We want a folding stair-climbing hand trolley for people in flats without a lift. They carry home shopping or, most often, one of those returnable 20 litre water jugs: 270 mm across, 490 mm tall, about 21 kg full. Today they lug it up by hand. One adult should be able to wheel it along the pavement and pull it up ordinary stairs with risers up to 175 mm, with the load held on. The pull on the stairs shouldn't go above about 220 N. Now and then somebody will put 30 kg on it, and nothing may stay bent after that.

The handle should be somewhere between 800 and 1000 mm off the ground, and the whole thing no wider than 450 mm so it gets through shop aisles and narrow doors. Empty it should weigh under 3 kg, because people also carry it. Left alone with a full jug on a 5 degree ramp, it has to stay standing. Folded, it hangs on a hook or leans in a cupboard, so keep it to 700 mm tall and 270 mm deep. Folding is by hand, without tools. No catch should need more than about 40 N to open, but a tug on the handle mustn't undo one.

It lives in a hallway and gets used in rain and street grit. We expect to sell about 100,000 a year. It's a cheap product and has to be made like one. How you make it and who supplies what is up to you.

The designer's answer:

**What the jug and the stairs ask**

The full jug weighs about 210 N, and the proof load is 300 N. There are three cases: parked, tipped back and rolling, and pulled up a stair. On the stair I allow a 220 N pull along the legs. For tipping back, the jug's centre lies about 118 mm ahead of the axle and the grip about 800 mm from it, so 210 × 118 / 800 = 31 N does it. I design the handle for 45 N.

**Getting over a 175 mm riser**

A plain wheel rolls over a step under a level pull only if its radius exceeds the riser. That means more than 350 mm across, against a folded depth of 270. So each side gets a cluster of three wheels that tumbles over the edge, 120 degrees a step.

The wheels are 92 across on arms of 83, so their centres are 83 × √3 = 144 mm apart. The cluster is then 144 + 92 = 236 deep at most, whichever way it stands. With one wheel against the riser, the next lands fully on the tread up to a riser of √(144² − 46²) = 136 mm. Above that it meets the edge and must be dragged over. With these wheels, landing cleanly on 175 would need centres 181 apart and a depth of 273, over the limit. The smaller cluster drawn here pulls too hard on tall steps.

**Where the jug stands**

The legs are 252 apart between centres, and the jug's back bulges between them, 38 mm behind their centreline. Standing it wholly ahead of the legs would move it forward by some 46 mm and add to the tipping effort and the parked depth. The price is that the jug can touch a step's edge if the trolley is laid back too far.

An elastic cord runs round the jug at two heights and ends in two hooks on the legs.

**One movement for platform and stand**

A fixed stand loses at once: from its feet to the back of the wheels is 350 mm. A separately folding stand needs its own catch. Instead leg, carrier, stand and two links form a four-bar linkage. Lowering the platform swings the stand out, and the carrier comes to rest on shoulders in the stand's brackets. With the stand off the ground, 300 N on the platform presses the links with 300 × 73 / 72 = 304 N, or 152 N each. Folded, two moulded fingers under the platform snap over the links.

**A handle that folds and stays up**

A fixed handle breaks the 700 limit. A telescope needs a second tube size and a lock in each leg. I use an arch of the frame's own tube, pivoted on two rivets 67 mm below the top bar. Cranked ends put its legs behind the frame, which is their stop.

A single latch holds it. It turns on a bar across the handle and snaps over the top bar. Tipping back loads it with 45 × 348 / 64 = 245 N. Spread over the hood, that puts about 165 MPa in an 8 mm bar of cold-drawn C45; a 5 mm wire would see about 680. Nylon washers squeezed at the pivots add friction, so the folded handle doesn't flap.

**Tube and axle**

Frame, handle, carrier and stand are all 16 × 1 mm tube in S355, about 3.2 m and 1.2 kg. A 1.5 wall would add 0.5 kg and break the 3 kg limit. Just above the leg blocks, 45 N at the grip gives 45 × 697 / 2 = 15.7 N m in each leg, or 94 MPa.

The axle is 8 mm rod in C10C, soft enough to be pinched into ears inside each link. With 300 N on the wheels it bends under 150 × 43 = 6.5 N m, about 140 MPa at the pinch, against a yield of roughly 300. With the whole jug on one cluster it is about 185.

**How each family is made at 100,000 a year**

- Tubes are draw-bent, drilled in jigs and powder coated. Centreline radii stay at two diameters (32 mm) or more, and holes stay out of the bends.
- Links are cut tube with both ends pressed flat, zinc plated.
- Leg blocks, brackets and spiders carry the joints, so they are moulded in PA6-GF30. Platform, wheel centres, feet, caps, spacers and hooks are PP, and the latch is acetal. All need draft and fairly even walls.
- Tyres are TPE, moulded over the wheel centres and keyed by a ring on the rim.
- Wheel pins are cold headed with a shoulder, so riveting can't clamp the wheel.
- The platform is a 2.5 mm deck on ribs. It snaps onto the carrier without screws.

Bought parts are the plain rivets, M8 washers, nylon washers, R-clips, tube plugs, cord and crimps.

**Order of assembly**

1. Slide the grip on the handle. Spring in the cross rod, then the latch with its bar, and press in the plugs.
2. Rivet the handle to the frame with the nylon washers between, then rivet the leg blocks on.
3. Join stand, brackets, feet, links and carrier, and rivet the carrier into the blocks. Snap on the platform.
4. Pass the axle through blocks, legs and links, and pinch it.
5. Add spacers, washers, the riveted clusters, caps and R-clips.

**Check against the brief**

- Jug of 21 kg, and 30 kg without lasting bend: the legs have margin, 94 MPa against 355. The axle isn't shown to hold: 30 kg on one cluster makes 185 × 300 / 210 = 264 MPa of its rough 300, before any jolt. The moulded joints are to be tested. The centres of their rivet holes sit only 7.5 mm from the ears' edges, 1.5 rivet diameters, and less at the brackets' link bosses.
- Pull of 220 N on a 175 riser: missed. Jug and trolley together weigh about 235 N, and nearly all of it is lifted over the edge. I estimate 230 N at the best angle and 290 N with the pull at 45 degrees.
- Load held on the stairs: to be tested. By estimate the jug meets a 175 step's edge from 38 degrees of tilt, or 27 if it has slid back, so as drawn the user must keep the trolley steep, or the edge may knock the jug loose.
- Handle height: met, 897 mm. Width: met, 400 mm over the hub caps.
- Mass: met by estimate, 2.6 kg.
- Folded size: met. It is 613 mm tall, or 654 with a wheel hanging straight down, and 236 deep. It won't stand by itself when folded, because the frame turns freely on the axle. Folding takes no tools: the latch opens by its lip, and the platform snaps home.
- Ramp of 5 degrees: met for tipping. The loaded centre is about 370 mm up and tips at about 14 degrees in the worst direction. Nothing brakes the wheels, so the feet must keep it from rolling off. With the ramp falling to the rear that takes a friction of about 0.25: to be tested.
- Catch under 40 N: to be tested. I expect about 35 N at the latch, but a tight moulding could take 44. The platform's fingers let go at about 1 N m, or 1000 / 166 = 6 N at its front edge. Its hold against a tug also needs samples.
- Rain and grit: coated or plated steel and plastic bearings; to be tested.
- Cheap: not costed. Parts, tools and assembly have to be priced at 100,000 a year before release.

**What to do next**

None of this is in the model that follows yet, and all of it holds up its release.

1. Clusters: wheels 84 across on centres 182 apart land on risers up to √(182² − 42²) = 177 mm and are 182 + 84 = 266 deep. Work out and test the new pull, lengthen the stand to suit, and make the platform 10 mm narrower, as the longer arms would pass its sides with only 0.5 mm to spare.
2. Legs: a pad low on the inner side of each keeps the jug from sliding back. The edge of a 175 step, 133 mm behind the new clusters' axle and 80 above it, then meets the jug only from about 43 degrees of tilt; try this on stairs. Pads, clusters and a thicker axle must fit in the spare 0.4 kg.
3. Feet: TPE soles, since PP may slip on a wet ramp.
4. Latch: a lip reaching a fifth further from its bar should open at 44 / 1.2 = 37 N at worst; measure it on tight mouldings.
5. Axle: work out the jolt of a step with 30 kg on one cluster, and thicken the rod to suit.

design.py (build123d, millimetres) builds the pieces and their assembly, and ends with product, the parts list, where each made piece names the folder of its shop programs. Its other words: bodies: what moves as one, the first standing still; joins: how the copies of a body hold; joints: a tree, each at 0 in the pose drawn; loose: taken away before the rest moves; flexible: thin and springy; stops: copies that meet at the end of a range; loops: pins that close a linkage; followers: pushed along until they touch; rolls: how it runs on the floor; cables: drawn only; order: each copy with the way it comes from, and how far; show: about six seconds of the product at work; set: formed after fitting; along: threaded on before the wire is fixed; prop: only held or worked on; limbs: a latch, tab or flap that bends as part of its piece; carries: the load of its use; yearly: how many are made in a year; spec: the ratings, loads, sizes and flows of such a product; turn: leaves its place by turning. Part 1 of 2:

FILE: design.py
"""Folding stair-climbing trolley: a tube frame on two three-wheel clusters, with a water jug as its load."""
from math import acos, atan2, cos, degrees, hypot, pi, radians, sin, tan

from build123d import *


SIDES = (-1, 1)
TUBE, TUBE_WALL = 16, 1
WALL, RIB, DRAFT = 2.5, 1.6, 0.6  # mouldings
RIVET, RIVET_HOLE, RIVET_PLAY = 5, 5.2, 0.1  # semi-tubular rivets
COAT = 0.1  # what the powder takes off a hole in a tube
AXLE, AXLE_HOLE, RUNNING_FIT = 8, 8.3, 0.2
PINCH_L, PINCH_WAIST, PINCH_EARS, PINCH_T = 4, 5.2, 11.2, 2  # ears pinched up on the axle, inside each link

# Wheels
WHEEL_R, WHEEL_W, RIM_R, RIM_WALL = 46, 22, 40, 3.5
HUB_R, HUB_L = 6, 25
PIN, PIN_HEAD = 7, 10
SPOKES, LIGHT_HOLE, LIGHT_R = 6, 11, 23.5  # ribs, with a hole between each two
GROOVE, GROOVE_PITCH = 0.7, 4.5
KEY = 1.5  # ring on the rim that keys the tyre

# Spiders, and what holds them on the axle
TRACK = 169  # middle of the trolley to middle of a cluster
ARM, ARM_TIP, ARM_WAIST, ARM_ROOT, FLANK_R, ARM_RIB = 83, 15.5, 12.5, 18, 24, 66
GAP_HALF, CHEEK_FACE, PIN_SEAT, SPIDER_HALF, BOSS_Z = 12.3, 15.5, 17.5, 18.5, 20  # from the middle plane
GAP_FROM = 31  # axle to the floor of a wheel's gap
PIN_SHOULDER = PIN_SEAT + GAP_HALF + (ARM - PIN / 2 - GAP_FROM) * tan(radians(DRAFT))  # from the head to the inner cheek
WASHER, END_PLAY = 1.6, 0.2  # ISO 7089 M8
CAP_R, CAP_NECK_L, CAP_DOME, CAP_FLANGE, CAP_FLANGE_R = 14, 5, 4, 2.2, 7
CLIP_WIRE, CLIP_L, CLIP_HOLE, CAP_NECK = 2, 41, 2.5, 10  # DIN 11024 R-clip: wire, length, cross hole and pin
CAP_X, CLIP_UP = TRACK + BOSS_Z + WASHER + END_PLAY, 3.2
CLIP_X = CAP_X + CLIP_UP
AXLE_END = CLIP_X + 2 * CLIP_WIRE
AXLE_Z = WHEEL_R + ARM / 2

# Frame: it leans forward when parked; heights run along its legs, from the axle
LEAN, LEG_X, LEG_TAIL = 4.5, 126, 12
TOP_Z, CORNER_R, PIVOT_Z = 517, 45, 450

# Handle
PIVOT_WASHER, PIVOT_SQUEEZE = 1.2, 0.08  # the rivets are set tight on nylon washers, whose friction keeps the handle folded
PIVOT_GAP = PIVOT_WASHER - PIVOT_SQUEEZE
HANDLE_X = LEG_X - TUBE - PIVOT_GAP
CRANK_Y, CRANK_Z, CRANK_R, CRANK_TAIL = 17.2, 36, 40, 10  # from the pivot; the legs touch the frame's back
HANDLE_TILT, ARCH_UP, ARCH_R, ROD_UP = 3, 210, 102, 142  # from the crank
HANDLE_TAPER = degrees(acos(ARCH_R / hypot(HANDLE_X, ARCH_UP)) - atan2(ARCH_UP, HANDLE_X))
GRIP, GRIP_BORE, GRIP_LEG = 29, 14, 2
ROD, DIMPLE = 5, 6.5
BAR = 8  # latch bar
DRILL_LEAN = 6  # the wires' holes in the thin inner walls lean so far that a long drill passes the other leg
ROD_L, BAR_L = 211, 224  # one end goes in to the far wall, the other leg springs over, and the wire is driven back to the middle

# Latch
LATCH_DROP = 3  # top bar to latch bar
LATCH_Z = TOP_Z - PIVOT_Z - LATCH_DROP
LATCH_UP = (LATCH_Z - CRANK_Z) / cos(radians(HANDLE_TILT))  # crank to latch bar
LATCH_Y = CRANK_Y - LATCH_UP * sin(radians(HANDLE_TILT))
LATCH_SEAT, LATCH_WALL, HOOD_L = TUBE / 2 + 0.1, 3.5, 126
LATCH_WRAP, LIP_WRAP = 20, 8  # degrees that the hood reaches past dead centre, and the lip beyond it: a catch of 0.55, or 0.7 on the coated tubes
LATCH_TILT = LATCH_WRAP - degrees(atan2(LATCH_DROP, LATCH_Y))
LIP_L, LIP_OUT, LIP_DOWN, LIP_WALL = 104, 11, 12.5, 2.2  # its tip, from the top bar's centre
BARREL_R, BARREL_BORE, BARREL_L, KNUCKLES = 6.7, 8.2, 198, 9
HOOD = Vector(-LATCH_Y, LATCH_DROP).rotate(Axis.Z, -LATCH_TILT)  # the top bar's centre, seen from the barrel
LIP_TIP = HOOD + Vector(-LIP_OUT, -LIP_DOWN).rotate(Axis.Z, -LATCH_TILT)

# Four-bar linkage: leg, carrier, stand and links
HINGE_Y, DECK_Z = 23, 93  # the carrier's hinge
CARRIER_L, BEND_R, STAND_PIVOT = 149, 32, 89  # from the hinge
KNEE_Y, KNEE_Z = 141, 73  # the rivet that joins stand, bracket and link
RAKE, STAND_TAIL, STAND_R = 33, 8, 40
FORK_GAP, FORK_HALF, BOSS_X, EAR_R = 8.1, 11.2, 13.5, 7.5  # forks of blocks and brackets, from the tube's centre
BRACKET_DOWN, BRACKET_BACK, SOCKET_TOP = 18, 13, 4
KNEE_BOSS_R, KNEE_BOSS_FLANK = 5.5, 20
SLEEVE_R = 11
BLOCK_BORE, BLOCK_RIBS, DRAIN = (8.25, 9.25), 6, 4  # the bore's radius at floor and mouth; straight ribs in it hold the leg
BLOCK_RIVET_Z, BLOCK_PAD_R = 85, 8.5  # rivet through block and leg, and the pads under its head and tail
LINK, LINK_FLAT, LINK_TAILS = 12, 30, (12, 8)
LINK_VENT, LINK_VENT_AT = 3, 100
LINK_L, LINK_X = hypot(KNEE_Y, KNEE_Z), LEG_X - BOSS_X - RIVET_PLAY
PINCH_X = LINK_X - 2 * TUBE_WALL - END_PLAY - PINCH_L / 2
PLATFORM_FOLD = 90.9
SPACER_X = LEG_X + BOSS_X + 2 * END_PLAY
SPACER_L = TRACK - BOSS_Z - WASHER - END_PLAY - SPACER_X
FOOT_X, FOOT_W, FOOT_R, FOOT_MOUTH = 46, 20, 11.3, 14.4
FOOT_RIBS, FOOT_RIB_PITCH = 9, 15
PEG, PEG_L, PEG_HOLE = 3, 2.5, 3.4  # keeps a foot from sliding and turning

# Platform, from the hinge
DECK_W, DECK_FRONT, DECK_BACK, DECK_R = 300, 166, 12, 8
DECK_TOP, SKIRT = 12.5, 12
NOTCH_X, NOTCH_Y = 112.5, 13  # the back corners clear the legs
RIB_PITCH, RIB_FROM = (33, 27), 14.4  # underside
BEAM, BEAM_L, BEAMS = WALL, 130, {0: 22, 1: 22, 2: 22, 4: 8}  # cross ribs on the carrier, as thick as the deck so that it stays flat, and how far below its centre they reach
CLASP_Y, CLASP_W, CLASP_T, CLASP_BARB = -1.5, 19, (3, 2.6), 1.4  # fingers that snap over the folded links
CLASP_X = LINK_X - LINK - 0.2
JAW_X, JAW_L, JAW_DOWN = 51, 22, 7
JAW_SEAT, JAW_BARB, JAW_CATCH = 8.1, 0.75, 3.5
SIDE_BARB, SIDE_CATCH = 2.1, 5.5  # the side jaws reach further under the carrier, as they alone hold the platform's back down
TREAD_FROM, TREAD_PITCH, TREAD_COUNT, TREAD_LUG = 37, 9, (27, 12), (7, 2, 0.6)

# Load and cord
JUG_Y, JUG_R, JUG_H, JUG_WALL = 96, 134, 490, 1.5
JUG_NECK, JUG_CAP_H, JUG_BEADS, JUG_RIBS = 28, 18, (170, 188, 275), 8
JUG_BACK = 2.2  # so far back, its shoulder leans on the handle's tails, still 14 short of the latch's lip
CORD, CORD_LOW, CORD_HIGH = 6, 219, 335
HOOK_R, HOOK_BAND, HOOK_H, HOOK_FLARE, HOOK_TIP = 8, 9, 13, 15, 11
HOOK_BOX, HOOK_END, HOOK_WALL, HOOK_CORD_X = 24, 54, 3, -10.5

# Places
upright = Pos(0, 0, AXLE_Z) * Rot(LEAN, 0, 0)
at_handle = upright * Pos(0, 0, PIVOT_Z)
handle_plane = Pos(0, CRANK_Y, CRANK_Z) * Rot(HANDLE_TILT, 0, 0)
at_latch = at_handle * Pos(0, LATCH_Y, LATCH_Z) * Rot(LATCH_TILT, 0, 0)
at_carrier = upright * Pos(0, -HINGE_Y, DECK_Z)
at_bracket_pivot = at_carrier * Pos(0, -STAND_PIVOT, 0)
at_stand = upright * Pos(0, -KNEE_Y, KNEE_Z) * Rot(-RAKE, 0, 0)
at_jug = upright * Pos(0, -JUG_Y, DECK_Z + DECK_TOP + TREAD_LUG[2])
STAND_L = (at_stand.position.Z - FOOT_R) / cos(radians(RAKE - LEAN))
ROD_AT = (handle_plane * Pos(0, 0, ROD_UP)).position
EAR = (at_stand.inverse() * at_bracket_pivot).position  # the pivot, seen from the bracket
UP = (Align.CENTER, Align.CENTER, Align.MIN)
ALONG_X = (0, 90, 0)


def outward(side, x, y=0, z=0):
    """A place on one side of the trolley, with its z pointing outward and its x up."""
    return Plane((side * x, y, z), x_dir=(0, 0, 1), z_dir=(side, 0, 0)).location


def handle_half(up):
    """Half the width between the handle's tube centres, so far above the crank."""
    return HANDLE_X - up * tan(radians(HANDLE_TAPER))


def folded_link():
    """Where a link lies against the folded platform, seen from the platform; z runs along it from the axle."""
    deck = Pos(0, -HINGE_Y, DECK_Z) * Rot(-PLATFORM_FOLD, 0, 0)
    pivot = (deck * Pos(0, -STAND_PIVOT, 0)).position
    lean = atan2(-pivot.Y, pivot.Z) + acos((pivot.length ** 2 + LINK_L ** 2 - EAR.length ** 2) / (2 * pivot.length * LINK_L))
    return deck.inverse() * Rot(degrees(lean), 0, 0)


def frame_path():
    return FilletPolyline((-LEG_X, 0, -LEG_TAIL), (-LEG_X, 0, TOP_Z), (LEG_X, 0, TOP_Z), (LEG_X, 0, -LEG_TAIL), radius=CORNER_R)


def handle_path():
    tail = Vector(0, -CRANK_Y, -CRANK_Z).normalized() * CRANK_TAIL
    apex = (handle_plane * Pos(0, 0, HANDLE_X / tan(radians(HANDLE_TAPER)))).position
    left, right = ([tail + (s * HANDLE_X, 0, 0), (s * HANDLE_X, CRANK_Y, CRANK_Z)] for s in SIDES)
    return FilletPolyline(*left, apex, *right[::-1], radius=(CRANK_R, ARCH_R, CRANK_R))


def grip_path():
    arch = max(handle_path().edges().filter_by(GeomType.CIRCLE), key=lambda e: e.radius)
    return Wire([Line(arch @ 0 - (arch % 0) * GRIP_LEG, arch @ 0), arch, Line(arch @ 1, arch @ 1 + (arch % 1) * GRIP_LEG)])


def carrier_path():
    return FilletPolyline((-LEG_X, EAR_R), (-LEG_X, -CARRIER_L), (LEG_X, -CARRIER_L), (LEG_X, EAR_R), radius=BEND_R)


def stand_path():
    return FilletPolyline((-LEG_X, 0, STAND_TAIL), (-LEG_X, 0, -STAND_L), (LEG_X, 0, -STAND_L), (LEG_X, 0, STAND_TAIL), radius=STAND_R)


# Cross holes in the tubes: (y, z, diameter, half the length drilled)
THROUGH, TUBE_HOLE = LEG_X + TUBE, RIVET_HOLE + COAT
FRAME_HOLES = [(0, 0, AXLE_HOLE, THROUGH), (0, BLOCK_RIVET_Z, TUBE_HOLE, THROUGH), (0, PIVOT_Z, TUBE_HOLE, THROUGH)]
HANDLE_HOLES = [(0, 0, TUBE_HOLE, THROUGH)]
CARRIER_HOLES = [(0, 0, TUBE_HOLE, THROUGH), (-STAND_PIVOT, 0, TUBE_HOLE, THROUGH)]
STAND_HOLES = [(0, 0, TUBE_HOLE, THROUGH)]
BAR_HOLE, ROD_HOLE, WIRE_HOLE_DEPTH = BAR + 2 * COAT, ROD + COAT, 4  # leaning and coated, they are a drive fit on the wires


def wire_holes(up):
    """The mouths of a wire's two holes in the handle's inner walls, so far above the crank; z is the drill's way."""
    _, y, z = (handle_plane * Pos(0, 0, up)).position
    sunk = 1.5 * TUBE_WALL  # where the hole's axis crosses the wire's axis
    return [outward(s, handle_half(up) - TUBE / 2 + sunk, y, z) * Rot(s * DRILL_LEAN, 0, 0) * Pos(0, 0, -sunk) for s in SIDES]


def bent_tube(path, holes=(), outside=TUBE, bore=TUBE - 2 * TUBE_WALL):
    with BuildPart() as tube:
        with BuildSketch(Plane(path @ 0, z_dir=path % 0)):
            Circle(outside / 2)
            Circle(bore / 2, mode=Mode.SUBTRACT)
        sweep(path=path)
        for y, z, d, reach in holes:
            with Locations((0, y, z)):
                Cylinder(d / 2, 2 * reach, rotation=ALONG_X, mode=Mode.SUBTRACT)
    return tube.part


def make_frame():
    return bent_tube(frame_path(), FRAME_HOLES)


def make_handle():
    tube = bent_tube(handle_path(), HANDLE_HOLES)
    with BuildPart() as handle:
        add(tube)
        for up, d in ((LATCH_UP, BAR_HOLE), (ROD_UP, ROD_HOLE)):
            with Locations(wire_holes(up)):
                Cylinder(d / 2, 2 * WIRE_HOLE_DEPTH, mode=Mode.SUBTRACT)
        with Locations(wire_holes(ROD_UP)), Locations((0, 0, -1)):
            Cone(DIMPLE / 2 + 1, 1, DIMPLE / 2, align=UP, mode=Mode.SUBTRACT)
    return handle.part


def make_carrier():
    return bent_tube(carrier_path(), CARRIER_HOLES)


def make_stand():
    tube = bent_tube(stand_path(), STAND_HOLES)
    with BuildPart() as stand:
        add(tube)
        with Locations((0, 0, -STAND_L - TUBE / 2)), GridLocations(2 * FOOT_X, 0, 2, 1):  # for the feet's pegs
            Cylinder(PEG_HOLE / 2, TUBE / 2, mode=Mode.SUBTRACT)
    return stand.part


def make_grip():  # extruded straight; it takes this curve on the handle
    return bent_tube(grip_path(), outside=GRIP, bore=GRIP_BORE)


def cropped_rod(d, length):
    with BuildPart() as rod:
        Cylinder(d / 2, length, rotation=ALONG_X)
        chamfer(rod.edges().filter_by(GeomType.CIRCLE), 0.5)
    return rod.part


def make_cross_rod():
    return cropped_rod(ROD, ROD_L)


def make_latch_bar():
    return cropped_rod(BAR, BAR_L)


def axle_blank():
    rod = cropped_rod(AXLE, 2 * AXLE_END)
    with BuildPart() as blank:
        add(rod)
        with GridLocations(2 * CLIP_X, 0, 2, 1):
            Cylinder(CLIP_HOLE / 2, 2 * AXLE, rotation=(90, 0, 0), mode=Mode.SUBTRACT)
    return blank.part


def make_axle():
    """Pinched once it is in the frame: the ears keep the links against the blocks, and the axle in its place."""
    blank = axle_blank()
    with BuildPart() as axle:
        add(blank)
        with GridLocations(2 * PINCH_X, PINCH_WAIST + AXLE, 2, 2):
            Box(PINCH_L, AXLE, AXLE, mode=Mode.SUBTRACT)
        with GridLocations(2 * PINCH_X, 0, 2, 1):
            Box(PINCH_L, PINCH_EARS, PINCH_T)
    return axle.part


def make_link():
    """A tube along x from the axle's eye, with both ends pressed flat to its top side."""
    start, end = -LINK_TAILS[0], LINK_L + LINK_TAILS[1]
    wide, blend = pi * (LINK - TUBE_WALL) / 2 + TUBE_WALL, 1.2 * LINK
    with BuildPart() as link:
        for inset, mode in ((0, Mode.ADD), (TUBE_WALL, Mode.SUBTRACT)):
            with BuildSketch(Plane.YZ.offset(start + LINK_FLAT + blend)), Locations((0, -LINK / 2)):
                Circle(LINK / 2 - inset)
            extrude(amount=end - start - 2 * (LINK_FLAT + blend), mode=mode)
        for tip, way in ((start, 1), (end, -1)):
            with BuildSketch(Plane.YZ.offset(tip)), Locations((0, -TUBE_WALL)):
                SlotOverall(wide, 2 * TUBE_WALL)
            extrude(amount=way * LINK_FLAT)
            for inset, mode in ((0, Mode.ADD), (0.98 * TUBE_WALL, Mode.SUBTRACT)):
                with BuildSketch(Plane.YZ.offset(tip + way * LINK_FLAT)), Locations((0, -TUBE_WALL)):
                    SlotOverall(wide - 2 * inset, 2 * (TUBE_WALL - inset))
                with BuildSketch(Plane.YZ.offset(tip + way * (LINK_FLAT + blend))), Locations((0, -LINK / 2)):
                    Circle(LINK / 2 - inset)
                loft(mode=mode)
        Hole(AXLE_HOLE / 2)
        with Locations((LINK_L, 0)):
            Hole(RIVET_HOLE / 2)
        with Locations((LINK_VENT_AT, 0)):  # lets the plating bath drain
            Hole(LINK_VENT / 2)
    return link.part


def cored_hole(d, half, narrow=0):
    """A moulded hole along z. It is d across at z = +-narrow, and opens with draft to both ends."""
    slope = tan(radians(DRAFT))
    with BuildPart(mode=Mode.PRIVATE) as hole:
        Cone(d / 2 - narrow * slope, d / 2 + (half - narrow) * slope, half, align=UP)
        mirror(about=Plane.XY)
    return hole.part


def running_bore(shaft, half):
    """A moulded bearing along z: a straight land in the middle, and mouths with draft."""
    r, land = (shaft + RUNNING_FIT) / 2, 0.4 * half
    mouth = r + (half - land) * tan(radians(DRAFT))
    with BuildPart(mode=Mode.PRIVATE) as bore:
        with BuildSketch(Plane.XZ):
            Polygon((0, -half), (mouth, -half), (r, -land), (r, land), (mouth, half), (0, half))
        revolve(axis=Axis.Z)
    return bore.part


def ear_tangent(centre, corner, side):
    """Where a line from the corner touches the round ear."""
    reach = Vector(corner) - Vector(centre)
    touch = Vector(centre) + reach.normalized().rotate(Axis.Z, side * degrees(acos(EAR_R / reach.length))) * EAR_R
    return touch.X, touch.Y


def fork_gap(half, reach):
    """The room for a tube between two cheeks, which opens with draft along y."""
    wide = half + abs(reach) * tan(radians(DRAFT))
    with BuildSketch() as gap:
        Polygon((-half, 0), (half, 0), (wide, reach), (-wide, reach))
    return gap.sketch


def block_bore():
    """The room for the leg: it opens with draft, between straight ribs that have a lead-in at the mouth."""
    deep, (floor, mouth) = DECK_Z + EAR_R + LEG_TAIL, BLOCK_BORE
    with BuildPart(mode=Mode.PRIVATE) as bore:
        Cone(floor, mouth, deep, rotation=(0, 0, 90), align=UP)
        for k in range(BLOCK_RIBS):
            with BuildSketch(Plane.YZ.rotated((0, 0, 360 * k / BLOCK_RIBS))):
                Polygon((FORK_GAP, 0), (SLEEVE_R, 0), (SLEEVE_R, deep), (mouth + 0.2, deep), (FORK_GAP, deep - 4))
            extrude(amount=RIB / 2, both=True, mode=Mode.SUBTRACT)
        Cylinder(DRAIN / 2, 4 * WALL)
    return Pos(0, 0, -LEG_TAIL) * bore.part


def make_leg_block():
    """A socket over the leg's end, held by a rivet and the axle, with a fork for the carrier."""
    top, bottom, ear, root = DECK_Z + EAR_R, -LEG_TAIL, (-HINGE_Y, DECK_Z), (-9, DECK_Z - 23)
    with BuildPart() as block:
        with BuildSketch(Plane.YZ):
            Polygon((0, top), (-HINGE_Y, top), ear_tangent(ear, root, -1), root, (0, root[1]))
            with Locations(ear):
                Circle(EAR_R)
        extrude(amount=FORK_HALF, both=True)
        with BuildSketch(Plane.YZ), Locations((0, BLOCK_RIVET_Z)):
            Circle(BLOCK_PAD_R)
        extrude(amount=FORK_HALF, both=True, taper=2)
        extrude(fork_gap(FORK_GAP, -40), amount=top + 1, dir=(0, 0, 1), mode=Mode.SUBTRACT)
        with BuildSketch(Plane.XY.offset(bottom)):
            Circle(SLEEVE_R)
            Polygon((-6.5, -7), (-6, -11.3), (0, -11.4), (6, -11.3), (6.5, -7))
        extrude(amount=top - bottom)
        with BuildSketch(Plane.XZ):  # the floor on which the leg stands
            Polygon((0, bottom), (0, bottom - WALL - 0.8), (SLEEVE_R - 1, bottom - WALL + 0.4), (SLEEVE_R, bottom))
        revolve(axis=Axis.Z)
        with BuildSketch(Plane.YZ):
            Circle(EAR_R)
        extrude(amount=BOSS_X, both=True, taper=2)
        add(block_bore(), mode=Mode.SUBTRACT)
        for at, d in (((0, 0), AXLE_HOLE), (ear, RIVET_HOLE), ((0, BLOCK_RIVET_Z), RIVET_HOLE)):
            add(Pos(0, *at) * Rot(ALONG_X) * cored_hole(d, BOSS_X, FORK_GAP), mode=Mode.SUBTRACT)
    return block.part


def bracket_gap():
    """The room between a bracket's cheeks, above and behind its socket."""
    gap = fork_gap(FORK_GAP, 80)
    with BuildPart(mode=Mode.PRIVATE) as room:
        with BuildSketch():
            Circle(FORK_GAP)
            add(gap)
        extrude(amount=50, both=True)
        with Locations((0, 0, SOCKET_TOP - 60)):  # the socket's back
            Cylinder(FORK_GAP + WALL, 60, align=UP, mode=Mode.SUBTRACT)
    return room.part


def make_bracket():
    """A socket round the stand's end. Its ears pivot on the carrier, and its shoulder stops under it."""
    def shoulder(y):
        return y, (DECK_Z - TUBE / 2 - KNEE_Z + y * sin(radians(RAKE))) / cos(radians(RAKE))

    front, ear, heel = -FORK_HALF - 1, (EAR.Y, EAR.Z), (BRACKET_BACK, -BRACKET_DOWN)
    with BuildPart() as bracket:
        with BuildSketch(Plane.YZ):
            with BuildLine():
                rear, fore = ear_tangent(ear, heel, 1), ear_tangent(ear, shoulder(-2), -1)
                Polyline(fore, shoulder(-2), shoulder(front), (front, -BRACKET_DOWN), heel, rear)
                ThreePointArc(rear, (EAR.Y, EAR.Z + EAR_R), fore)
            make_face()
        extrude(amount=FORK_HALF + 1, both=True, taper=DRAFT)
        with BuildSketch():  # the socket stands a little proud of its ears
            Circle(FORK_HALF + 0.6)
            Rectangle(2 * FORK_HALF + 1.2, EAR.Y - 5, align=(Align.CENTER, Align.MIN))
            Rectangle(2 * FORK_HALF, 30, align=(Align.CENTER, Align.MIN))
        extrude(amount=50, both=True, mode=Mode.INTERSECT)
        with BuildSketch(Plane.YZ):  # the rivet's bosses spread into the socket's wall
            Circle(KNEE_BOSS_R + BOSS_X * tan(radians(KNEE_BOSS_FLANK)))
        extrude(amount=BOSS_X, both=True, taper=KNEE_BOSS_FLANK)
        add(bracket_gap(), mode=Mode.SUBTRACT)
        Cylinder(FORK_GAP, 100, mode=Mode.SUBTRACT)
        with Locations((0, 0, 0), EAR):
            add(cored_hole(RIVET_HOLE, BOSS_X, FORK_GAP), rotation=ALONG_X, mode=Mode.SUBTRACT)
    return bracket.part


def make_foot():
    """A ribbed clip about z, with a flared mouth toward +x."""
    mouth = FOOT_MOUTH / 2
    with BuildPart() as foot:
        with BuildSketch():
            Circle(TUBE / 2 + WALL)
        extrude(amount=FOOT_W / 2, both=True, taper=DRAFT)
        with BuildSketch(), PolarLocations(FOOT_R - 1, FOOT_RIBS, 180 - FOOT_RIB_PITCH * (FOOT_RIBS - 1) / 2, FOOT_RIB_PITCH * FOOT_RIBS):
            Rectangle(2, 1.4)
        extrude(amount=FOOT_W / 2, both=True, taper=DRAFT)
        with BuildSketch():
            Polygon((4, -9.3), (10, -10.5), (12, -7), (12, 7), (10, 10.5), (4, 9.3))
        extrude(amount=FOOT_W / 2, both=True, taper=DRAFT)
        with BuildSketch():
            Polygon((0, -mouth), (5, -mouth), (14, -mouth - 2), (14, mouth + 2), (5, mouth), (0, mouth))
        extrude(amount=FOOT_W / 2, both=True, taper=-DRAFT, mode=Mode.SUBTRACT)
        add(cored_hole(TUBE, FOOT_W / 2), mode=Mode.SUBTRACT)
        with Locations((-TUBE / 2 - 0.5, 0, 0)):
            Cylinder(PEG / 2, PEG_L + 0.5, rotation=ALONG_X, align=UP)
    return foot.part

def jaw(barb, catch):
    """The section of a barbed jaw that hangs from the platform and snaps under the carrier."""
    seat, under = JAW_SEAT, DECK_TOP - WALL
    with BuildSketch() as section:
        Polygon((seat, under), (seat, -catch), (TUBE / 2 - barb, -catch), (TUBE / 2 - barb, -0.7 - catch), (seat + 0.6, -JAW_DOWN), (seat + 2.2, -JAW_DOWN), (seat + WALL, under))
    return section.sketch


def clasp():
    """A finger under the platform's back corner. Its barb snaps over the link as the platform folds, and holds it folded."""
    link, under, r = Axis(folded_link()), DECK_TOP - WALL, LINK / 2
    centre = link.intersect(Plane.XZ.offset(-CLASP_Y)).Z
    catch, tip = centre - (r ** 2 - (r - CLASP_BARB) ** 2) ** 0.5 / abs(link.direction.Y) - 0.1, LINK_X - LINK + CLASP_BARB
    with BuildPart(mode=Mode.PRIVATE) as finger:
        with BuildSketch(Plane.XZ.offset(-CLASP_Y)):
            Polygon((CLASP_X, under), (CLASP_X - CLASP_T[0], under), (CLASP_X - CLASP_T[1], catch - 6), (CLASP_X, catch - 6))
        extrude(amount=CLASP_W / 2, both=True)
        with BuildSketch(Plane.XZ.offset(-CLASP_Y)):
            Polygon((CLASP_X, catch + 1.5), (CLASP_X, catch - 6), (tip, catch - 0.6), (tip, catch))
        extrude(amount=-CLASP_W / 2)
    return finger.part


def deck_plan():
    with BuildSketch() as plan, Locations((0, -DECK_FRONT)):
        RectangleRounded(DECK_W, DECK_FRONT - NOTCH_Y, DECK_R, align=(Align.CENTER, Align.MIN))
        RectangleRounded(2 * NOTCH_X, DECK_FRONT + DECK_BACK, 4, align=(Align.CENTER, Align.MIN))
    return plan.sketch


def link_reliefs():  # room in skirt and ribs for the folded links
    room = LINK / 2 + 0.8
    with BuildPart(mode=Mode.PRIVATE) as reliefs:
        with BuildSketch(Plane(folded_link()).offset(DECK_Z - 2 * DECK_BACK)), GridLocations(2 * LINK_X - LINK, 0, 2, 1):
            Circle(room)
            Polygon((room, 0), (-room, 0), (-room - 0.5, -20), (room + 0.5, -20))
        extrude(amount=3 * RIB_PITCH[1])
    return reliefs.part


def barb_slots():  # behind the barbs of a side jaw and a clasp
    under = DECK_TOP - WALL
    with BuildPart(mode=Mode.PRIVATE) as slots:
        for x, y in ((LEG_X + JAW_SEAT - 4, -NOTCH_Y - 1 - JAW_L), (CLASP_X, CLASP_Y)):
            with Locations((x, y, under)):
                Box(4, 100, 26, align=(Align.MIN, Align.MIN, Align.MAX))
    return slots.part


def make_platform():
    """A ribbed plate about the carrier's hinge, with a raised tread, jaws for the carrier and clasps for the links."""
    under, low = DECK_TOP - WALL, DECK_TOP - SKIRT
    plan, carrier, slots, finger = deck_plan(), bent_tube(carrier_path(), bore=1), barb_slots(), clasp()
    side_jaw, front_jaw = jaw(SIDE_BARB, SIDE_CATCH), jaw(JAW_BARB, JAW_CATCH)
    with BuildPart() as deck:
        extrude(Pos(0, 0, low) * plan, amount=SKIRT, taper=1)
        fillet(deck.edges().group_by(Axis.Z)[-1], 1)
        with BuildSketch(Plane.XY.offset(low)):  # the cells between the ribs
            offset(plan, -WALL, kind=Kind.INTERSECTION)
            with GridLocations(RIB_PITCH[0], 0, 5, 1):
                Rectangle(RIB, 2 * DECK_FRONT, mode=Mode.SUBTRACT)
            with Locations((0, -RIB_FROM)), GridLocations(6 * RIB_PITCH[0] - 4, 0, 2, 1):
                Rectangle(RIB, DECK_FRONT, align=(Align.CENTER, Align.MAX), mode=Mode.SUBTRACT)
            for k in range(5):  # the short one leaves room for the brackets
                with Locations((0, -RIB_FROM - k * RIB_PITCH[1])):
                    Rectangle(*(DECK_W, BEAM) if k in BEAMS else (6 * RIB_PITCH[0] - 4, RIB), mode=Mode.SUBTRACT)
        extrude(amount=under - low, taper=DRAFT, mode=Mode.SUBTRACT)
        for k, down in BEAMS.items():
            with BuildSketch(Plane.XY.offset(low)), Locations((0, -RIB_FROM - k * RIB_PITCH[1])):
                Rectangle(2 * (LEG_X - FORK_HALF - 1), BEAM)
            with BuildSketch(Plane.XY.offset(-down)), Locations((0, -RIB_FROM - k * RIB_PITCH[1])):
                Rectangle(BEAM_L, BEAM - 2 * down * tan(radians(DRAFT)))
            loft()
        with Locations((0, -RIB_FROM, under)), GridLocations(2 * LEG_X, 0, 2, 1):  # these bear on the carrier
            Box(RIB, CARRIER_L - BEND_R - RIB_FROM, WALL, align=(Align.CENTER, Align.MAX, Align.MAX))
        add([carrier, link_reliefs(), slots, slots.mirror(Plane.YZ)], mode=Mode.SUBTRACT)
        add([finger, finger.mirror(Plane.YZ)])
        for s in SIDES:
            extrude(Plane((s * LEG_X, -NOTCH_Y - 1 - JAW_L / 2, 0), x_dir=(s, 0, 0), z_dir=(0, -s, 0)) * side_jaw, amount=JAW_L / 2, both=True)
            for t in SIDES:
                extrude(Plane((s * JAW_X, -CARRIER_L, 0), x_dir=(0, t, 0), z_dir=(t, 0, 0)) * front_jaw, amount=JAW_L / 2, both=True)
        add(jaw_windows(), mode=Mode.SUBTRACT)
        with Locations(tread_places()):
            Box(*TREAD_LUG, align=UP)
    return deck.part


def tread_places():
    across, deep = TREAD_COUNT
    return [Pos((i - (across - 1) / 2) * TREAD_PITCH, -TREAD_FROM - j * TREAD_PITCH, DECK_TOP) * Rot(0, 0, 45 + 90 * (i + j)) for i in range(across) for j in range(deep)]


def jaw_windows():  # over the front barbs
    deep = DECK_TOP + JAW_CATCH
    with BuildPart(mode=Mode.PRIVATE) as windows:
        with BuildSketch(Plane.XY.offset(DECK_TOP)), Locations((0, -CARRIER_L)), GridLocations(2 * JAW_X, 2 * JAW_SEAT - WALL, 2, 2):
            Rectangle(JAW_L + 1, WALL + 2 * deep * tan(radians(DRAFT)))
        extrude(amount=-deep, taper=DRAFT)
    return windows.part


def make_latch():
    """A hood that snaps over the top bar, about the barrel that turns on the latch bar."""
    seat, outside = LATCH_SEAT, LATCH_SEAT + LATCH_WALL
    catch = HOOD + Vector(-seat, 0).rotate(Axis.Z, LIP_WRAP)
    with BuildPart() as latch:
        with BuildSketch(Plane.YZ), Locations(HOOD):
            Circle(outside)
            Circle(seat, mode=Mode.SUBTRACT)
            Rectangle(2 * TUBE, TUBE, align=(Align.CENTER, Align.MAX), mode=Mode.SUBTRACT)
            Polygon((seat, 0), (seat + 0.15, -HOOD.Y), (outside + 0.15, -HOOD.Y), (outside, 0))
        extrude(amount=HOOD_L / 2, both=True)
        with BuildSketch(Plane.YZ):
            Polygon((catch.X, catch.Y), (HOOD.X - seat, HOOD.Y), (HOOD.X - outside, HOOD.Y), (LIP_TIP.X, LIP_TIP.Y), (LIP_TIP.X + LIP_WALL, LIP_TIP.Y - 0.3))
        extrude(amount=LIP_L / 2, both=True)
        Cylinder(BARREL_R, BARREL_L, rotation=ALONG_X)
        Cylinder(BARREL_BORE / 2, BARREL_L, rotation=ALONG_X, mode=Mode.SUBTRACT)
        add(knuckle_windows(), mode=Mode.SUBTRACT)
    return latch.part


def knuckle_windows():
    """Windows from above and below in turn, which together open the barrel's bore."""
    pitch = BARREL_L / KNUCKLES
    with BuildPart(mode=Mode.PRIVATE) as windows:
        for k in range(KNUCKLES):
            x, side = (k + 0.5) * pitch - BARREL_L / 2, (-1) ** k
            with BuildSketch(Plane((x, 0, 0), x_dir=(1, 0, 0), z_dir=(0, 0, side))):
                Rectangle(pitch + 0.4, BARREL_BORE)
            extrude(amount=2 * BARREL_R, taper=-1)
            with Locations((x, max(side, 0) * BARREL_R, side * BARREL_R)):  # blunts the knuckle's tips
                Box(pitch + 0.8, 2 * BARREL_R, BARREL_R)
    return windows.part


def make_spider():
    """Two three-armed cheeks on a cored hub, about the axle, outer face up."""
    with BuildSketch() as star:
        root = Vector(ARM_ROOT, 0).rotate(Axis.Z, 60)
        with PolarLocations(0, 3):
            Polygon((0, 0), (root.X, -root.Y), (ARM, -ARM_WAIST), (ARM, ARM_WAIST), (root.X, root.Y))
        with PolarLocations(ARM, 3):
            Circle(ARM_TIP)
        fillet(star.vertices().filter_by(lambda v: Vector(v).length < ARM), FLANK_R)
    with BuildPart() as spider:
        extrude(star.sketch, amount=SPIDER_HALF, both=True, taper=DRAFT)
        with BuildSketch(Plane.XY.offset(SPIDER_HALF), Plane.XY.offset(-CHEEK_FACE)):  # sunk faces inside a rim, with a rib across each arm
            offset(star.sketch, -2.2)
            Circle(ARM_RIB + RIB / 2, mode=Mode.SUBTRACT)
            Circle(ARM_RIB - RIB / 2)
            offset(star.sketch, -2.2, mode=Mode.INTERSECT)
            with PolarLocations(ARM, 3):
                Circle(7, mode=Mode.SUBTRACT)
        extrude(amount=CHEEK_FACE - SPIDER_HALF, mode=Mode.SUBTRACT)
        with BuildSketch(Plane.XY.offset(-SPIDER_HALF)):  # the hub's cores
            offset(star.sketch, -WALL)
            RegularPolygon(GAP_FROM - WALL, 3, major_radius=False, rotation=60, mode=Mode.INTERSECT)
            Circle(7, mode=Mode.SUBTRACT)
            with PolarLocations(0, 3):
                Rectangle(2 * GAP_FROM, RIB, mode=Mode.SUBTRACT)
        extrude(amount=SPIDER_HALF + CHEEK_FACE - WALL, taper=DRAFT, mode=Mode.SUBTRACT)
        with BuildSketch(Plane.XY.offset(CHEEK_FACE)):
            Circle(CAP_R)
            Circle(CAP_R - 2, mode=Mode.SUBTRACT)
            Circle(7.5)
        extrude(amount=BOSS_Z - CHEEK_FACE, taper=1)
        with BuildSketch(Plane.XY.offset(-CHEEK_FACE)):
            Circle(7)
        extrude(amount=CHEEK_FACE - BOSS_Z, taper=1)
        with PolarLocations(0, 3):
            add(wheel_gap(), mode=Mode.SUBTRACT)
        add(running_bore(AXLE, BOSS_Z), mode=Mode.SUBTRACT)
        with PolarLocations(ARM, 3):
            Hole((RIVET + 0.1) / 2)
            Cylinder((PIN + 0.1) / 2, SPIDER_HALF, align=UP, mode=Mode.SUBTRACT)
            with Locations((0, 0, PIN_SEAT), Location((0, 0, -PIN_SEAT), (180, 0, 0))):
                Cylinder(PIN_HEAD / 2 + 0.3, 2, align=UP, mode=Mode.SUBTRACT)
    return spider.part


def wheel_gap(reach=ARM + ARM_TIP + 1, side=ARM_TIP + 2):
    """The room for a wheel between the cheeks, which opens outward with draft."""
    half = GAP_HALF + (reach - GAP_FROM) * tan(radians(DRAFT))
    with BuildPart(mode=Mode.PRIVATE) as gap:
        with BuildSketch(Plane.XZ):
            Polygon((GAP_FROM, -GAP_HALF), (reach, -half), (reach, half), (GAP_FROM, GAP_HALF))
        extrude(amount=side, both=True)
    return gap.part


def make_wheel_centre():
    half, inside = WHEEL_W / 2, RIM_R - RIM_WALL
    with BuildPart() as centre:
        with BuildSketch(Plane.XZ):
            Polygon((0, 0), (RIM_R + KEY, 0), (RIM_R + KEY, 1), (RIM_R, 1), (RIM_R - 0.2, half), (inside + 0.2, half), (inside, WALL / 2),
                    (HUB_R, WALL / 2), (HUB_R - 0.3, HUB_L / 2), (0, HUB_L / 2))
            mirror(about=Plane.XZ)
        revolve(axis=Axis.Z)
        with BuildSketch(), PolarLocations((HUB_R + inside) / 2, SPOKES):
            Rectangle(inside - HUB_R + 2, RIB + 0.2)
        extrude(amount=half - 2, both=True, taper=1)
        with PolarLocations(LIGHT_R, SPOKES, 180 / SPOKES):
            Hole(LIGHT_HOLE / 2)
        add(running_bore(PIN, HUB_L / 2), mode=Mode.SUBTRACT)
    return centre.part


def make_tyre():
    half = WHEEL_W / 2
    with BuildPart() as tyre:
        with BuildSketch(Plane.XZ) as section:
            Polygon((RIM_R + KEY, 0), (WHEEL_R, 0), (WHEEL_R, half - 0.5), (RIM_R + 1.5, half - 0.5), (RIM_R + 1, half), (RIM_R - 0.2, half), (RIM_R, 1), (RIM_R + KEY, 1))
            mirror(about=Plane.XZ)
            fillet(section.vertices().group_by(Axis.X)[-1], 2.5)
            with Locations((WHEEL_R, 0)), GridLocations(0, GROOVE_PITCH, 1, 3):
                RegularPolygon(GROOVE, 4, mode=Mode.SUBTRACT)
        revolve(axis=Axis.Z)
    return tyre.part


def make_hub_cap():
    """A domed cap whose neck the R-clip pins to the axle. Its flange passes the cluster's thrust to the clip."""
    floor, neck = AXLE_END - CAP_X + 0.2, CAP_NECK / 2
    with BuildPart() as cap:
        with BuildSketch(Plane.XZ):
            with BuildLine():
                Polyline((0, CAP_NECK_L + CAP_DOME), (0, floor), (AXLE_HOLE / 2 - 0.08, floor), (AXLE_HOLE / 2, 0), (CAP_FLANGE_R, 0), (CAP_FLANGE_R, CAP_FLANGE - 0.1),
                         (neck, CAP_FLANGE), (neck, CAP_NECK_L - 0.2), (CAP_R, CAP_NECK_L), (CAP_R, CAP_NECK_L + 1))
                TangentArc((0, CAP_NECK_L + CAP_DOME), (CAP_R, CAP_NECK_L + 1), tangent=(1, 0))
            make_face()
        revolve(axis=Axis.Z)
        with Locations((0, 0, CLIP_UP)):
            Cylinder(CLIP_HOLE / 2, 2 * CAP_R, rotation=(90, 0, 0), mode=Mode.SUBTRACT)
    return cap.part


def make_spacer():
    with BuildPart() as spacer:
        Cone(6.8, 6.6, SPACER_L, align=UP)
        Cone(AXLE_HOLE / 2 + 0.16, AXLE_HOLE / 2, SPACER_L, align=UP, mode=Mode.SUBTRACT)
    return spacer.part


def make_hook():
    """A grooved hook about the frame's leg. Its box, toward -y, holds the cord's crimp."""
    half = HOOK_H / 2

    def band(inset):
        with BuildLine() as spine:
            bow = CenterArc((0, 0), HOOK_R + HOOK_BAND / 2, HOOK_FLARE, 185 - HOOK_FLARE)
            Line(bow @ 0, bow @ 0 - (bow % 0) * (HOOK_TIP - inset))
            Line(bow @ 1, bow @ 1 + (bow % 1) * (HOOK_BOX - inset))
        with BuildSketch() as strip:
            trace(spine.line, HOOK_BAND - 2 * inset)
        return strip.sketch

    outline, groove = band(0), band(WALL)
    with BuildPart() as hook:
        with BuildSketch():
            add(outline)
            with Locations((HOOK_CORD_X, -HOOK_BOX)):
                Rectangle(HOOK_H, HOOK_END - HOOK_BOX, align=(Align.CENTER, Align.MAX))
        extrude(amount=half, both=True, taper=1)
        for s in SIDES:
            extrude(Pos(0, 0, s * half) * groove, amount=half - WALL / 2, dir=(0, 0, -s), taper=1, mode=Mode.SUBTRACT)
        with BuildSketch(Plane.XY.offset(-half)), Locations((HOOK_CORD_X, HOOK_WALL - HOOK_END)):
            Rectangle(HOOK_H - 2 * WALL + 0.3, HOOK_END - HOOK_BOX - HOOK_WALL - WALL, align=(Align.CENTER, Align.MIN))
        extrude(amount=HOOK_H - WALL, taper=DRAFT, mode=Mode.SUBTRACT)
        with Locations((HOOK_CORD_X, -HOOK_END, 0)):
            Cylinder(CORD / 2 + 0.1, 8, rotation=(90, 0, 0), mode=Mode.SUBTRACT)
    return hook.part


def make_wheel_pin():
    """A shoulder rivet. Only the inner cheek is clinched, against the shoulder, so the wheel keeps its end play."""
    rivet = make_rivet(RIVET, 2 * PIN_SEAT, PIN_HEAD)
    with BuildPart() as pin:
        add(rivet)
        with Locations((0, 0, -PIN_SHOULDER)):
            Cylinder(PIN / 2, PIN_SHOULDER, align=UP)
    return pin.part


# Bought parts
def make_rivet(d, grip, across=1.8 * RIVET):
    """A semi-tubular rivet as set: the head on z = 0, the tail rolled over under the grip."""
    head, bore, roll = across / 2, 0.35 * d, 0.2 * d
    with BuildPart() as rivet:
        with BuildSketch(Plane.XZ):
            with BuildLine():
                TangentArc((0, 0.3 * d), (head, 0.4), tangent=(1, 0))
                Polyline((head, 0.4), (head, 0), (d / 2, 0), (d / 2, -grip), (bore + 2 * roll, -grip))
                ThreePointArc((bore + 2 * roll, -grip), (bore + roll, -grip - roll), (bore, -grip))
                Polyline((bore, -grip), (bore, roll - grip), (0, 2 * roll - grip), (0, 0.3 * d))
            make_face()
        revolve(axis=Axis.Z)
    return rivet.part


def make_washer(bore, outside, thickness):
    with BuildPart() as washer:
        Cylinder(outside / 2, thickness, align=UP)
        Hole(bore / 2)
    return washer.part


def make_r_clip():
    """The straight leg lies on the x axis; the other grips the cap's neck."""
    grip, loop, bend, y = (CAP_NECK + CLIP_WIRE) / 2, 2.4 * CLIP_WIRE, 2 * CLIP_WIRE, 3.2 * CLIP_WIRE
    x = ((grip + bend) ** 2 - y ** 2) ** 0.5
    back = -x - ((bend + loop) ** 2 - (y - loop) ** 2) ** 0.5
    f, g, tip = loop / (loop + bend), grip / (grip + bend), CLIP_L + back - loop - CLIP_WIRE / 2
    with BuildPart() as clip:
        with BuildLine() as wire:
            Line((tip, 0), (back, 0))
            a = TangentArc((back, 0), (back - f * (x + back), loop + f * (y - loop)), tangent=(-1, 0))
            b = TangentArc(a @ 1, (-g * x, g * y), tangent=a % 1)
            c = TangentArc(b @ 1, (g * x, g * y), tangent=b % 1)
            TangentArc(c @ 1, (x + 0.77 * bend, y - 0.64 * bend), tangent=c % 1)
        with BuildSketch(Plane.YZ.offset(tip)):
            Circle(CLIP_WIRE / 2)
        sweep(path=wire.line)
    return clip.part


def make_plug():  # its ribs are drawn as pressed in
    """A thin head on a sleeve, whose three ribs press on the tube's bore."""
    bore = TUBE / 2 - TUBE_WALL
    with BuildPart() as plug:
        Cylinder(TUBE / 2, 1.5, align=UP)
        with Locations([(0, 0, -z) for z in (2, 4, 6)]):
            Cylinder(bore + 0.04, 0.8)
        with Locations((0, 0, -7)):
            Cylinder(bore - 1, 7, align=UP)
            Cylinder(bore - 2.2, 7, align=UP, mode=Mode.SUBTRACT)
    return plug.part


def make_crimp():  # on the cord's end
    return make_washer(CORD - 1, 7.8, 10)


def make_jug():
    with BuildPart() as jug:
        for t, mode in ((0, Mode.ADD), (JUG_WALL, Mode.SUBTRACT)):
            r, neck = JUG_R - t, JUG_NECK - t
            with BuildSketch(Plane.XZ):
                with BuildLine():
                    Polyline((neck - 3, 455), (neck, 458), (neck, JUG_H), (0, JUG_H), (0, t), (r - 35, t))
                    TangentArc((r - 35, t), (r, 45), tangent=(1, 0))
                    Line((r, 45), (r, 320))
                    Spline((r, 320), (r - 14, 365 - t), (r - 60, 394 - t), (neck + 14, 420 - t), (neck - 3, 455), tangents=((0, 1), (0, 1)))
                make_face()
                with Locations([(r - 2, z) for z in JUG_BEADS]):
                    Circle(4)
            revolve(axis=Axis.Z, mode=mode)
            with Locations((0, 0, 45)), PolarLocations(r - 3, JUG_RIBS, 180 / JUG_RIBS):
                Cylinder(4.5, 275, align=UP, mode=mode)
    return jug.part


def make_jug_cap():
    with BuildPart() as cap:
        Cylinder(JUG_NECK + 2, JUG_CAP_H + 2, align=UP)
        fillet(cap.edges().sort_by(Axis.Z)[-1], 2)
        with PolarLocations(JUG_NECK + 2, 48):
            Box(1, 1.5, JUG_CAP_H - 1, align=UP)
        Cylinder(JUG_NECK, JUG_CAP_H, align=UP, mode=Mode.SUBTRACT)
    return cap.part


at_clusters = [Pos(0, 0, AXLE_Z) * outward(s, TRACK) for s in SIDES]
at_wheels = [cluster * Rot(0, 0, 120 * k) * Pos(ARM, 0, 0) for cluster in at_clusters for k in range(3)]
at_caps = [Pos(0, 0, AXLE_Z) * outward(s, CAP_X) for s in SIDES]
at_links = [upright * Plane((s * LINK_X, 0, 0), x_dir=(0, -KNEE_Y, KNEE_Z), z_dir=(s, 0, 0)).location for s in SIDES]
at_hooks = [upright * Pos(-LEG_X, 0, CORD_LOW), upright * Pos(LEG_X, 0, CORD_HIGH) * Rot(0, 180, 0)]
RIVETS = {"Handle rivet": 2 * TUBE + PIVOT_GAP, "Fork rivet": 2 * FORK_HALF, "Link rivet": 2 * (BOSS_X + TUBE_WALL + RIVET_PLAY)}  # their grips

if __name__ == "__main__":
    block, bracket, link, foot, hook = make_leg_block(), make_bracket(), make_link(), make_foot(), make_hook()
    spider, centre, tyre, cap, spacer = make_spider(), make_wheel_centre(), make_tyre(), make_hub_cap(), make_spacer()
    rivets, pin, clip, plug = {name: make_rivet(RIVET, grip) for name, grip in RIVETS.items()}, make_wheel_pin(), make_r_clip(), make_plug()
    thrust, nylon = make_washer(8.4, 16, WASHER), make_washer(5.3, 15, PIVOT_WASHER)
    tail = Vector(0, -CRANK_Y, -CRANK_Z).normalized()
    assembly = Compound(children=[
        Pos(0, 0, AXLE_Z) * make_axle(),  # Axle-1
        upright * make_frame(),  # Frame-1
        *[upright * Pos(s * LEG_X, 0, 0) * block for s in SIDES],  # Leg block
        at_handle * make_handle(),  # Handle-1
        at_handle * make_grip(),  # Grip-1
        at_handle * Pos(ROD_AT) * make_cross_rod(),  # Cross rod-1
        at_latch * make_latch_bar(),  # Latch bar-1
        at_latch * make_latch(),  # Latch-1
        *[at_handle * Plane(tail * CRANK_TAIL + (s * HANDLE_X, 0, 0), z_dir=tail).location * plug for s in SIDES],  # Plug
        *[at_handle * outward(s, HANDLE_X + (TUBE - PIVOT_SQUEEZE) / 2) * nylon for s in SIDES],  # Pivot washer
        *[at_handle * outward(s, LEG_X + TUBE / 2) * rivets["Handle rivet"] for s in SIDES],  # Handle rivet
        at_carrier * make_carrier(),  # Carrier-1
        at_carrier * make_platform(),  # Platform-1
        *[at * outward(s, LEG_X + FORK_HALF) * rivets["Fork rivet"] for at in (upright * Pos(0, 0, BLOCK_RIVET_Z), at_bracket_pivot, at_carrier) for s in SIDES],  # Fork rivet
        at_stand * make_stand(),  # Stand-1
        *[at_stand * Pos(s * LEG_X, 0, 0) * bracket for s in SIDES],  # Bracket
        *[at_stand * outward(s, LEG_X + BOSS_X) * rivets["Link rivet"] for s in SIDES],  # Link rivet
        *[at_stand * outward(s, FOOT_X, 0, -STAND_L) * foot for s in SIDES],  # Foot
        *[at * link for at in at_links],  # Link
        *[upright * outward(s, SPACER_X) * spacer for s in SIDES],  # Spacer
        *[at * Pos(0, 0, z) * thrust for at in at_clusters for z in (-BOSS_Z - WASHER - END_PLAY, BOSS_Z + END_PLAY)],  # Thrust washer
        *[at * spider for at in at_clusters],  # Spider
        *[at * centre for at in at_wheels],  # Wheel centre
        *[at * tyre for at in at_wheels],  # Tyre
        *[at * Pos(0, 0, PIN_SEAT) * pin for at in at_wheels],  # Wheel pin
        *[at * cap for at in at_caps],  # Hub cap
        *[at * Pos(0, 0, CLIP_UP) * Rot(0, 0, -90) * clip for at in at_caps],  # R-clip
        at_jug * make_jug(),  # Jug-1
        at_jug * Pos(0, 0, JUG_H - JUG_CAP_H) * make_jug_cap(),  # Jug cap-1
        *[at * hook for at in at_hooks],  # Hook
        *[at * Pos(HOOK_CORD_X, HOOK_WALL - HOOK_END + 0.15, 0) * Rot(-90, 0, 0) * make_crimp() for at in at_hooks],  # Crimp
    ])


def point(place, *offset):
    return [round(v, 3) for v in (place * Pos(*offset or (0, 0, 0))).position]


def way(place, *direction):
    return [round(b - a, 3) for a, b in zip(point(place), point(place, *direction))]


def copies(name, *numbers):
    return [f"{name}-{n}" for n in numbers or (1, 2)]


def made(material, finish, *names, **more):
    return {name: {"folder": name.lower().replace(" ", "_"), "material": material, "finish": finish, **more} for name in names}


def hinge(name, on, place, **more):
    return {"name": name, "type": "hinge", "on": on, "moves": name, "at": point(place), "axis": BACKWARD, **more}


def put(names, direction, travel, **more):
    return {"put": names, "from": direction, "travel": travel, **more}


def both(name, travel, first=1, step=1, inside=False):
    """One copy goes in from each side."""
    return [put([f"{name}-{first + k * step}"], [-s if inside else s, 0, 0], travel) for k, s in enumerate(SIDES)]


def cluster_steps(k):
    steps = [{"put": [f"Spider-{k + 1}"]}]
    for n in range(3 * k + 1, 3 * k + 4):
        steps += [{"group": f"wheel {n}", "steps": [{"put": [f"Wheel centre-{n}"]}, {"put": [f"Tyre-{n}"], "in_place": "poured"}]},  # moulded on
                  put([f"@wheel {n}"], way(at_wheels[n - 1], 1, 0, 0), 80), put([f"Wheel pin-{n}"], [SIDES[k], 0, 0], 45)]
    return steps


def unhook(place):
    return way(place, -sin(radians(HOOK_FLARE)), cos(radians(HOOK_FLARE)), 0)


def hook_steps(k):
    steps = [{"put": [f"Hook-{k + 1}"]}, put([f"Crimp-{k + 1}"], way(at_hooks[k], 0, 0, -1), 15)]
    return [{"group": f"hook {k + 1}", "steps": steps}, put([f"@hook {k + 1}"], unhook(at_hooks[k]), 70)]


def cord_run():
    """From the first hook round the jug's front, up behind it from leg to leg, and round the front again to the second hook."""
    def on(x, y, r, angle, z, climb=0):
        place = upright * Pos(x, y, z) * Rot(0, 0, angle)
        return ["frame", point(place, r + CORD / 2, 0, 0), way(place, 0, 1, climb)]

    def front(z):
        return [on(0, -JUG_Y, JUG_R, a, z) for a in range(180, 361, 30)]

    start, end = ([f"hook {k + 1}", point(at, HOOK_CORD_X, 14 - HOOK_END, 0), way(at, 0, 2 * k - 1, 0)] for k, at in enumerate(at_hooks))
    climb = (CORD_HIGH - CORD_LOW) / (2 * LEG_X)
    back = [on(0, -JUG_Y, JUG_R, a, (CORD_LOW + CORD_HIGH) / 2 - climb * JUG_R * cos(radians(a)), climb) for a in (78, 102)]
    return [start, *front(CORD_LOW), on(LEG_X, 0, TUBE / 2, 0, CORD_LOW), on(LEG_X, 0, TUBE / 2, 78, CORD_LOW + 2, climb), *back,
            on(-LEG_X, 0, TUBE / 2, 102, CORD_HIGH - 2, climb), on(-LEG_X, 0, TUBE / 2, 180, CORD_HIGH), *front(CORD_HIGH), end]


BACKWARD = [-1, 0, 0]  # the sense of every hinge
UPWARD, DOWN, FORWARD, REARWARD = way(upright, 0, 0, 1), way(upright, 0, 0, -1), way(upright, 0, -1, 0), way(upright, 0, 1, 0)
MILD, STEEL, DRAWN, RIVET_STEEL = "mild steel S235", "structural steel S355", "steel C45", "cold-heading steel C10C"  # C45 and C10C are cold drawn
SILVER, ZINC, BLACK = "silver paint", "zinc steel", "black plastic"
HANDLE_FOLD, LIP_OPEN, LATCH_OPEN, LATCH_ROUND, CLASP_OPEN = 179.3, 6.5, 100, 286, 5
SWING = 45  # the handle is hung on the top bar by its latch, and swung down to its rivets
product = {
    "name": "Folding stair-climbing trolley",
    "yearly": 100000,
    "pieces": {
        **made(STEEL, SILVER, "Frame", "Handle", "Carrier", "Stand"),
        **made(MILD, ZINC, "Link", "Cross rod"),
        **made(DRAWN, ZINC, "Latch bar"),
        **made(RIVET_STEEL, ZINC, "Axle", "Wheel pin", set=True),
        **made("PA6-GF30", BLACK, "Leg block", "Bracket", "Spider"),
        **made("PP", BLACK, "Platform", "Foot", "Wheel centre", "Hub cap", "Spacer", "Hook"),
        **made("acetal (POM)", BLACK, "Latch"),
        **made("TPE", "black rubber", "Tyre"),
        **made("foam", "black foam", "Grip"),
        **{name: {"bought": f"semi-tubular rivet {RIVET} x {int(grip + 0.6 * RIVET + 0.1)}, oval head, steel", "material": ZINC, "finish": ZINC, "set": True} for name, grip in RIVETS.items()},
        "Thrust washer": {"bought": "ISO7089 M8"},
        "Pivot washer": {"bought": "plastic washer M5, 5.3 x 15 x 1.2, wide, nylon", "material": "PA6", "finish": "white plastic"},
        "R-clip": {"bought": "R-clip 2 mm, for 8 to 10 mm pin, DIN11024, zinc-plated", "material": "spring steel", "finish": ZINC, "flexible": True},
        "Plug": {"bought": "short tube end plug for tube dia. 16 x 1, ribs 14.8, 7 deep", "material": "polyethylene", "finish": BLACK},
        "Crimp": {"bought": "crimp ferrule for 6 mm elastic cord", "material": ZINC, "finish": ZINC},
        "Jug": {"bought": "returnable water jug 20 l", "material": "PC", "finish": "#5a9bd8 clear", "grams": 750, "prop": True},  # empty; its water is the load carried
        "Jug cap": {"bought": "snap cap 55 mm for a water jug", "material": "polyethylene", "finish": "#0a5fc0 plastic", "prop": True},
    },
    "bodies": {
        "axle": ["Axle-1"],
        "frame": ["Frame-1", *copies("Leg block"), *copies("Handle rivet"), *copies("Pivot washer"), *copies("Fork rivet", 1, 2, 5, 6)],
        "handle": ["Handle-1", "Grip-1", "Cross rod-1", "Latch bar-1", *copies("Plug")],
        "latch": ["Latch-1"],
        "platform": ["Carrier-1", "Platform-1"],
        "stand": ["Stand-1", *copies("Bracket"), *copies("Link rivet"), *copies("Fork rivet", 3, 4), *copies("Foot")],
        **{f"link {k}": [f"Link-{k}"] for k in (1, 2)},
        **{f"cluster {k}": [f"Spider-{k}", *copies("Wheel pin", *range(3 * k - 2, 3 * k + 1))] for k in (1, 2)},
        **{f"wheel {n}": [f"Wheel centre-{n}", f"Tyre-{n}"] for n in range(1, 7)},
        **{f"hook {k}": [f"Hook-{k}", f"Crimp-{k}"] for k in (1, 2)},
        "load": ["Jug-1", "Jug cap-1"],
    },
    "joins": [
        ["Grip-1", "Handle-1", "press"], ["Cross rod-1", "Handle-1", "snap"], ["Latch bar-1", "Handle-1", "snap"],
        ["Platform-1", "Carrier-1", "snap"],
        ["Jug cap-1", "Jug-1", "press"],  # it snaps over a bead on the neck
        *[[plug, "Handle-1", "press"] for plug in copies("Plug")],
        *[[foot, "Stand-1", "snap"] for foot in copies("Foot")],
        *[[f"R-clip-{k}", f"Hub cap-{k}", "clamp"] for k in (1, 2)],
        *[[f"Tyre-{n}", f"Wheel centre-{n}", "overmould"] for n in range(1, 7)],
    ],
    "joints": [
        hinge("frame", "axle", upright, range=[0, 92], holds_by="hand"),
        hinge("handle", "frame", at_handle, range=[0, HANDLE_FOLD], after={"latch": LATCH_OPEN}, holds_by=["Latch-1", "Frame-1"]),
        hinge("latch", "handle", at_latch, range=[0, LATCH_ROUND], after={"lip": LIP_OPEN}, holds_by=["lip", "Frame-1"]),  # a detent past dead centre; the handle's pull runs through its pivot
        hinge("platform", "frame", at_carrier, range=[0, PLATFORM_FOLD], holds_by=["clasp 1", "Link-1"], lifted=True),  # the clasps hold it folded with about 1 N m, three times its weight's moment; the load holds it open
        hinge("stand", "platform", at_bracket_pivot),
        *[hinge(f"link {k}", "frame", upright) for k in (1, 2)],  # their eyes turn on the axle
        *[hinge(f"cluster {k + 1}", "axle", at, lifted=True) for k, at in enumerate(at_clusters)],
        *[hinge(f"wheel {n + 1}", f"cluster {n // 3 + 1}", at) for n, at in enumerate(at_wheels)],
        # The cord's stretch keeps the hooks on the legs, the crimps in the hooks and the jug on the platform
        *[{"name": f"hook {k + 1}", "type": "slide", "on": "frame", "moves": f"hook {k + 1}", "at": point(at), "axis": unhook(at), "range": [0, 70], "loose": True} for k, at in enumerate(at_hooks)],
        {"name": "load", "type": "slide", "on": "platform", "moves": "load", "at": point(at_jug), "axis": FORWARD, "range": [-JUG_BACK, 300], "loose": True},
    ],
    "loops": [{"between": [f"link {k}", "stand"], "at": point(at_stand), "axis": BACKWARD} for k in (1, 2)],
    "limbs": [
        # Lifting the lip cams it over the top bar with about 35 N: the latch bar gives half of the catch, the hood most of the rest
        {"name": "lip", "of": "Latch-1", "box": [[-HOOD_L, -40, -10], [HOOD_L, HOOD.X, 20]], "at": point(at_latch, 0, HOOD.X, HOOD.Y + LATCH_SEAT + LATCH_WALL / 2), "axis": BACKWARD, "range": [0, LIP_OPEN]},
        *[{"name": f"clasp {k + 1}", "of": "Platform-1", "at": point(at_carrier, s * (CLASP_X - CLASP_T[0] / 2), CLASP_Y, DECK_TOP - WALL), "axis": way(upright, 0, s, 0), "range": [0, CLASP_OPEN],
           "box": [[s * CLASP_X - 4, CLASP_Y - CLASP_W / 2 - 0.5, -20], [s * CLASP_X + 4, CLASP_Y + CLASP_W / 2 + 0.5, DECK_TOP - WALL - 0.5]]} for k, s in enumerate(SIDES)],
    ],
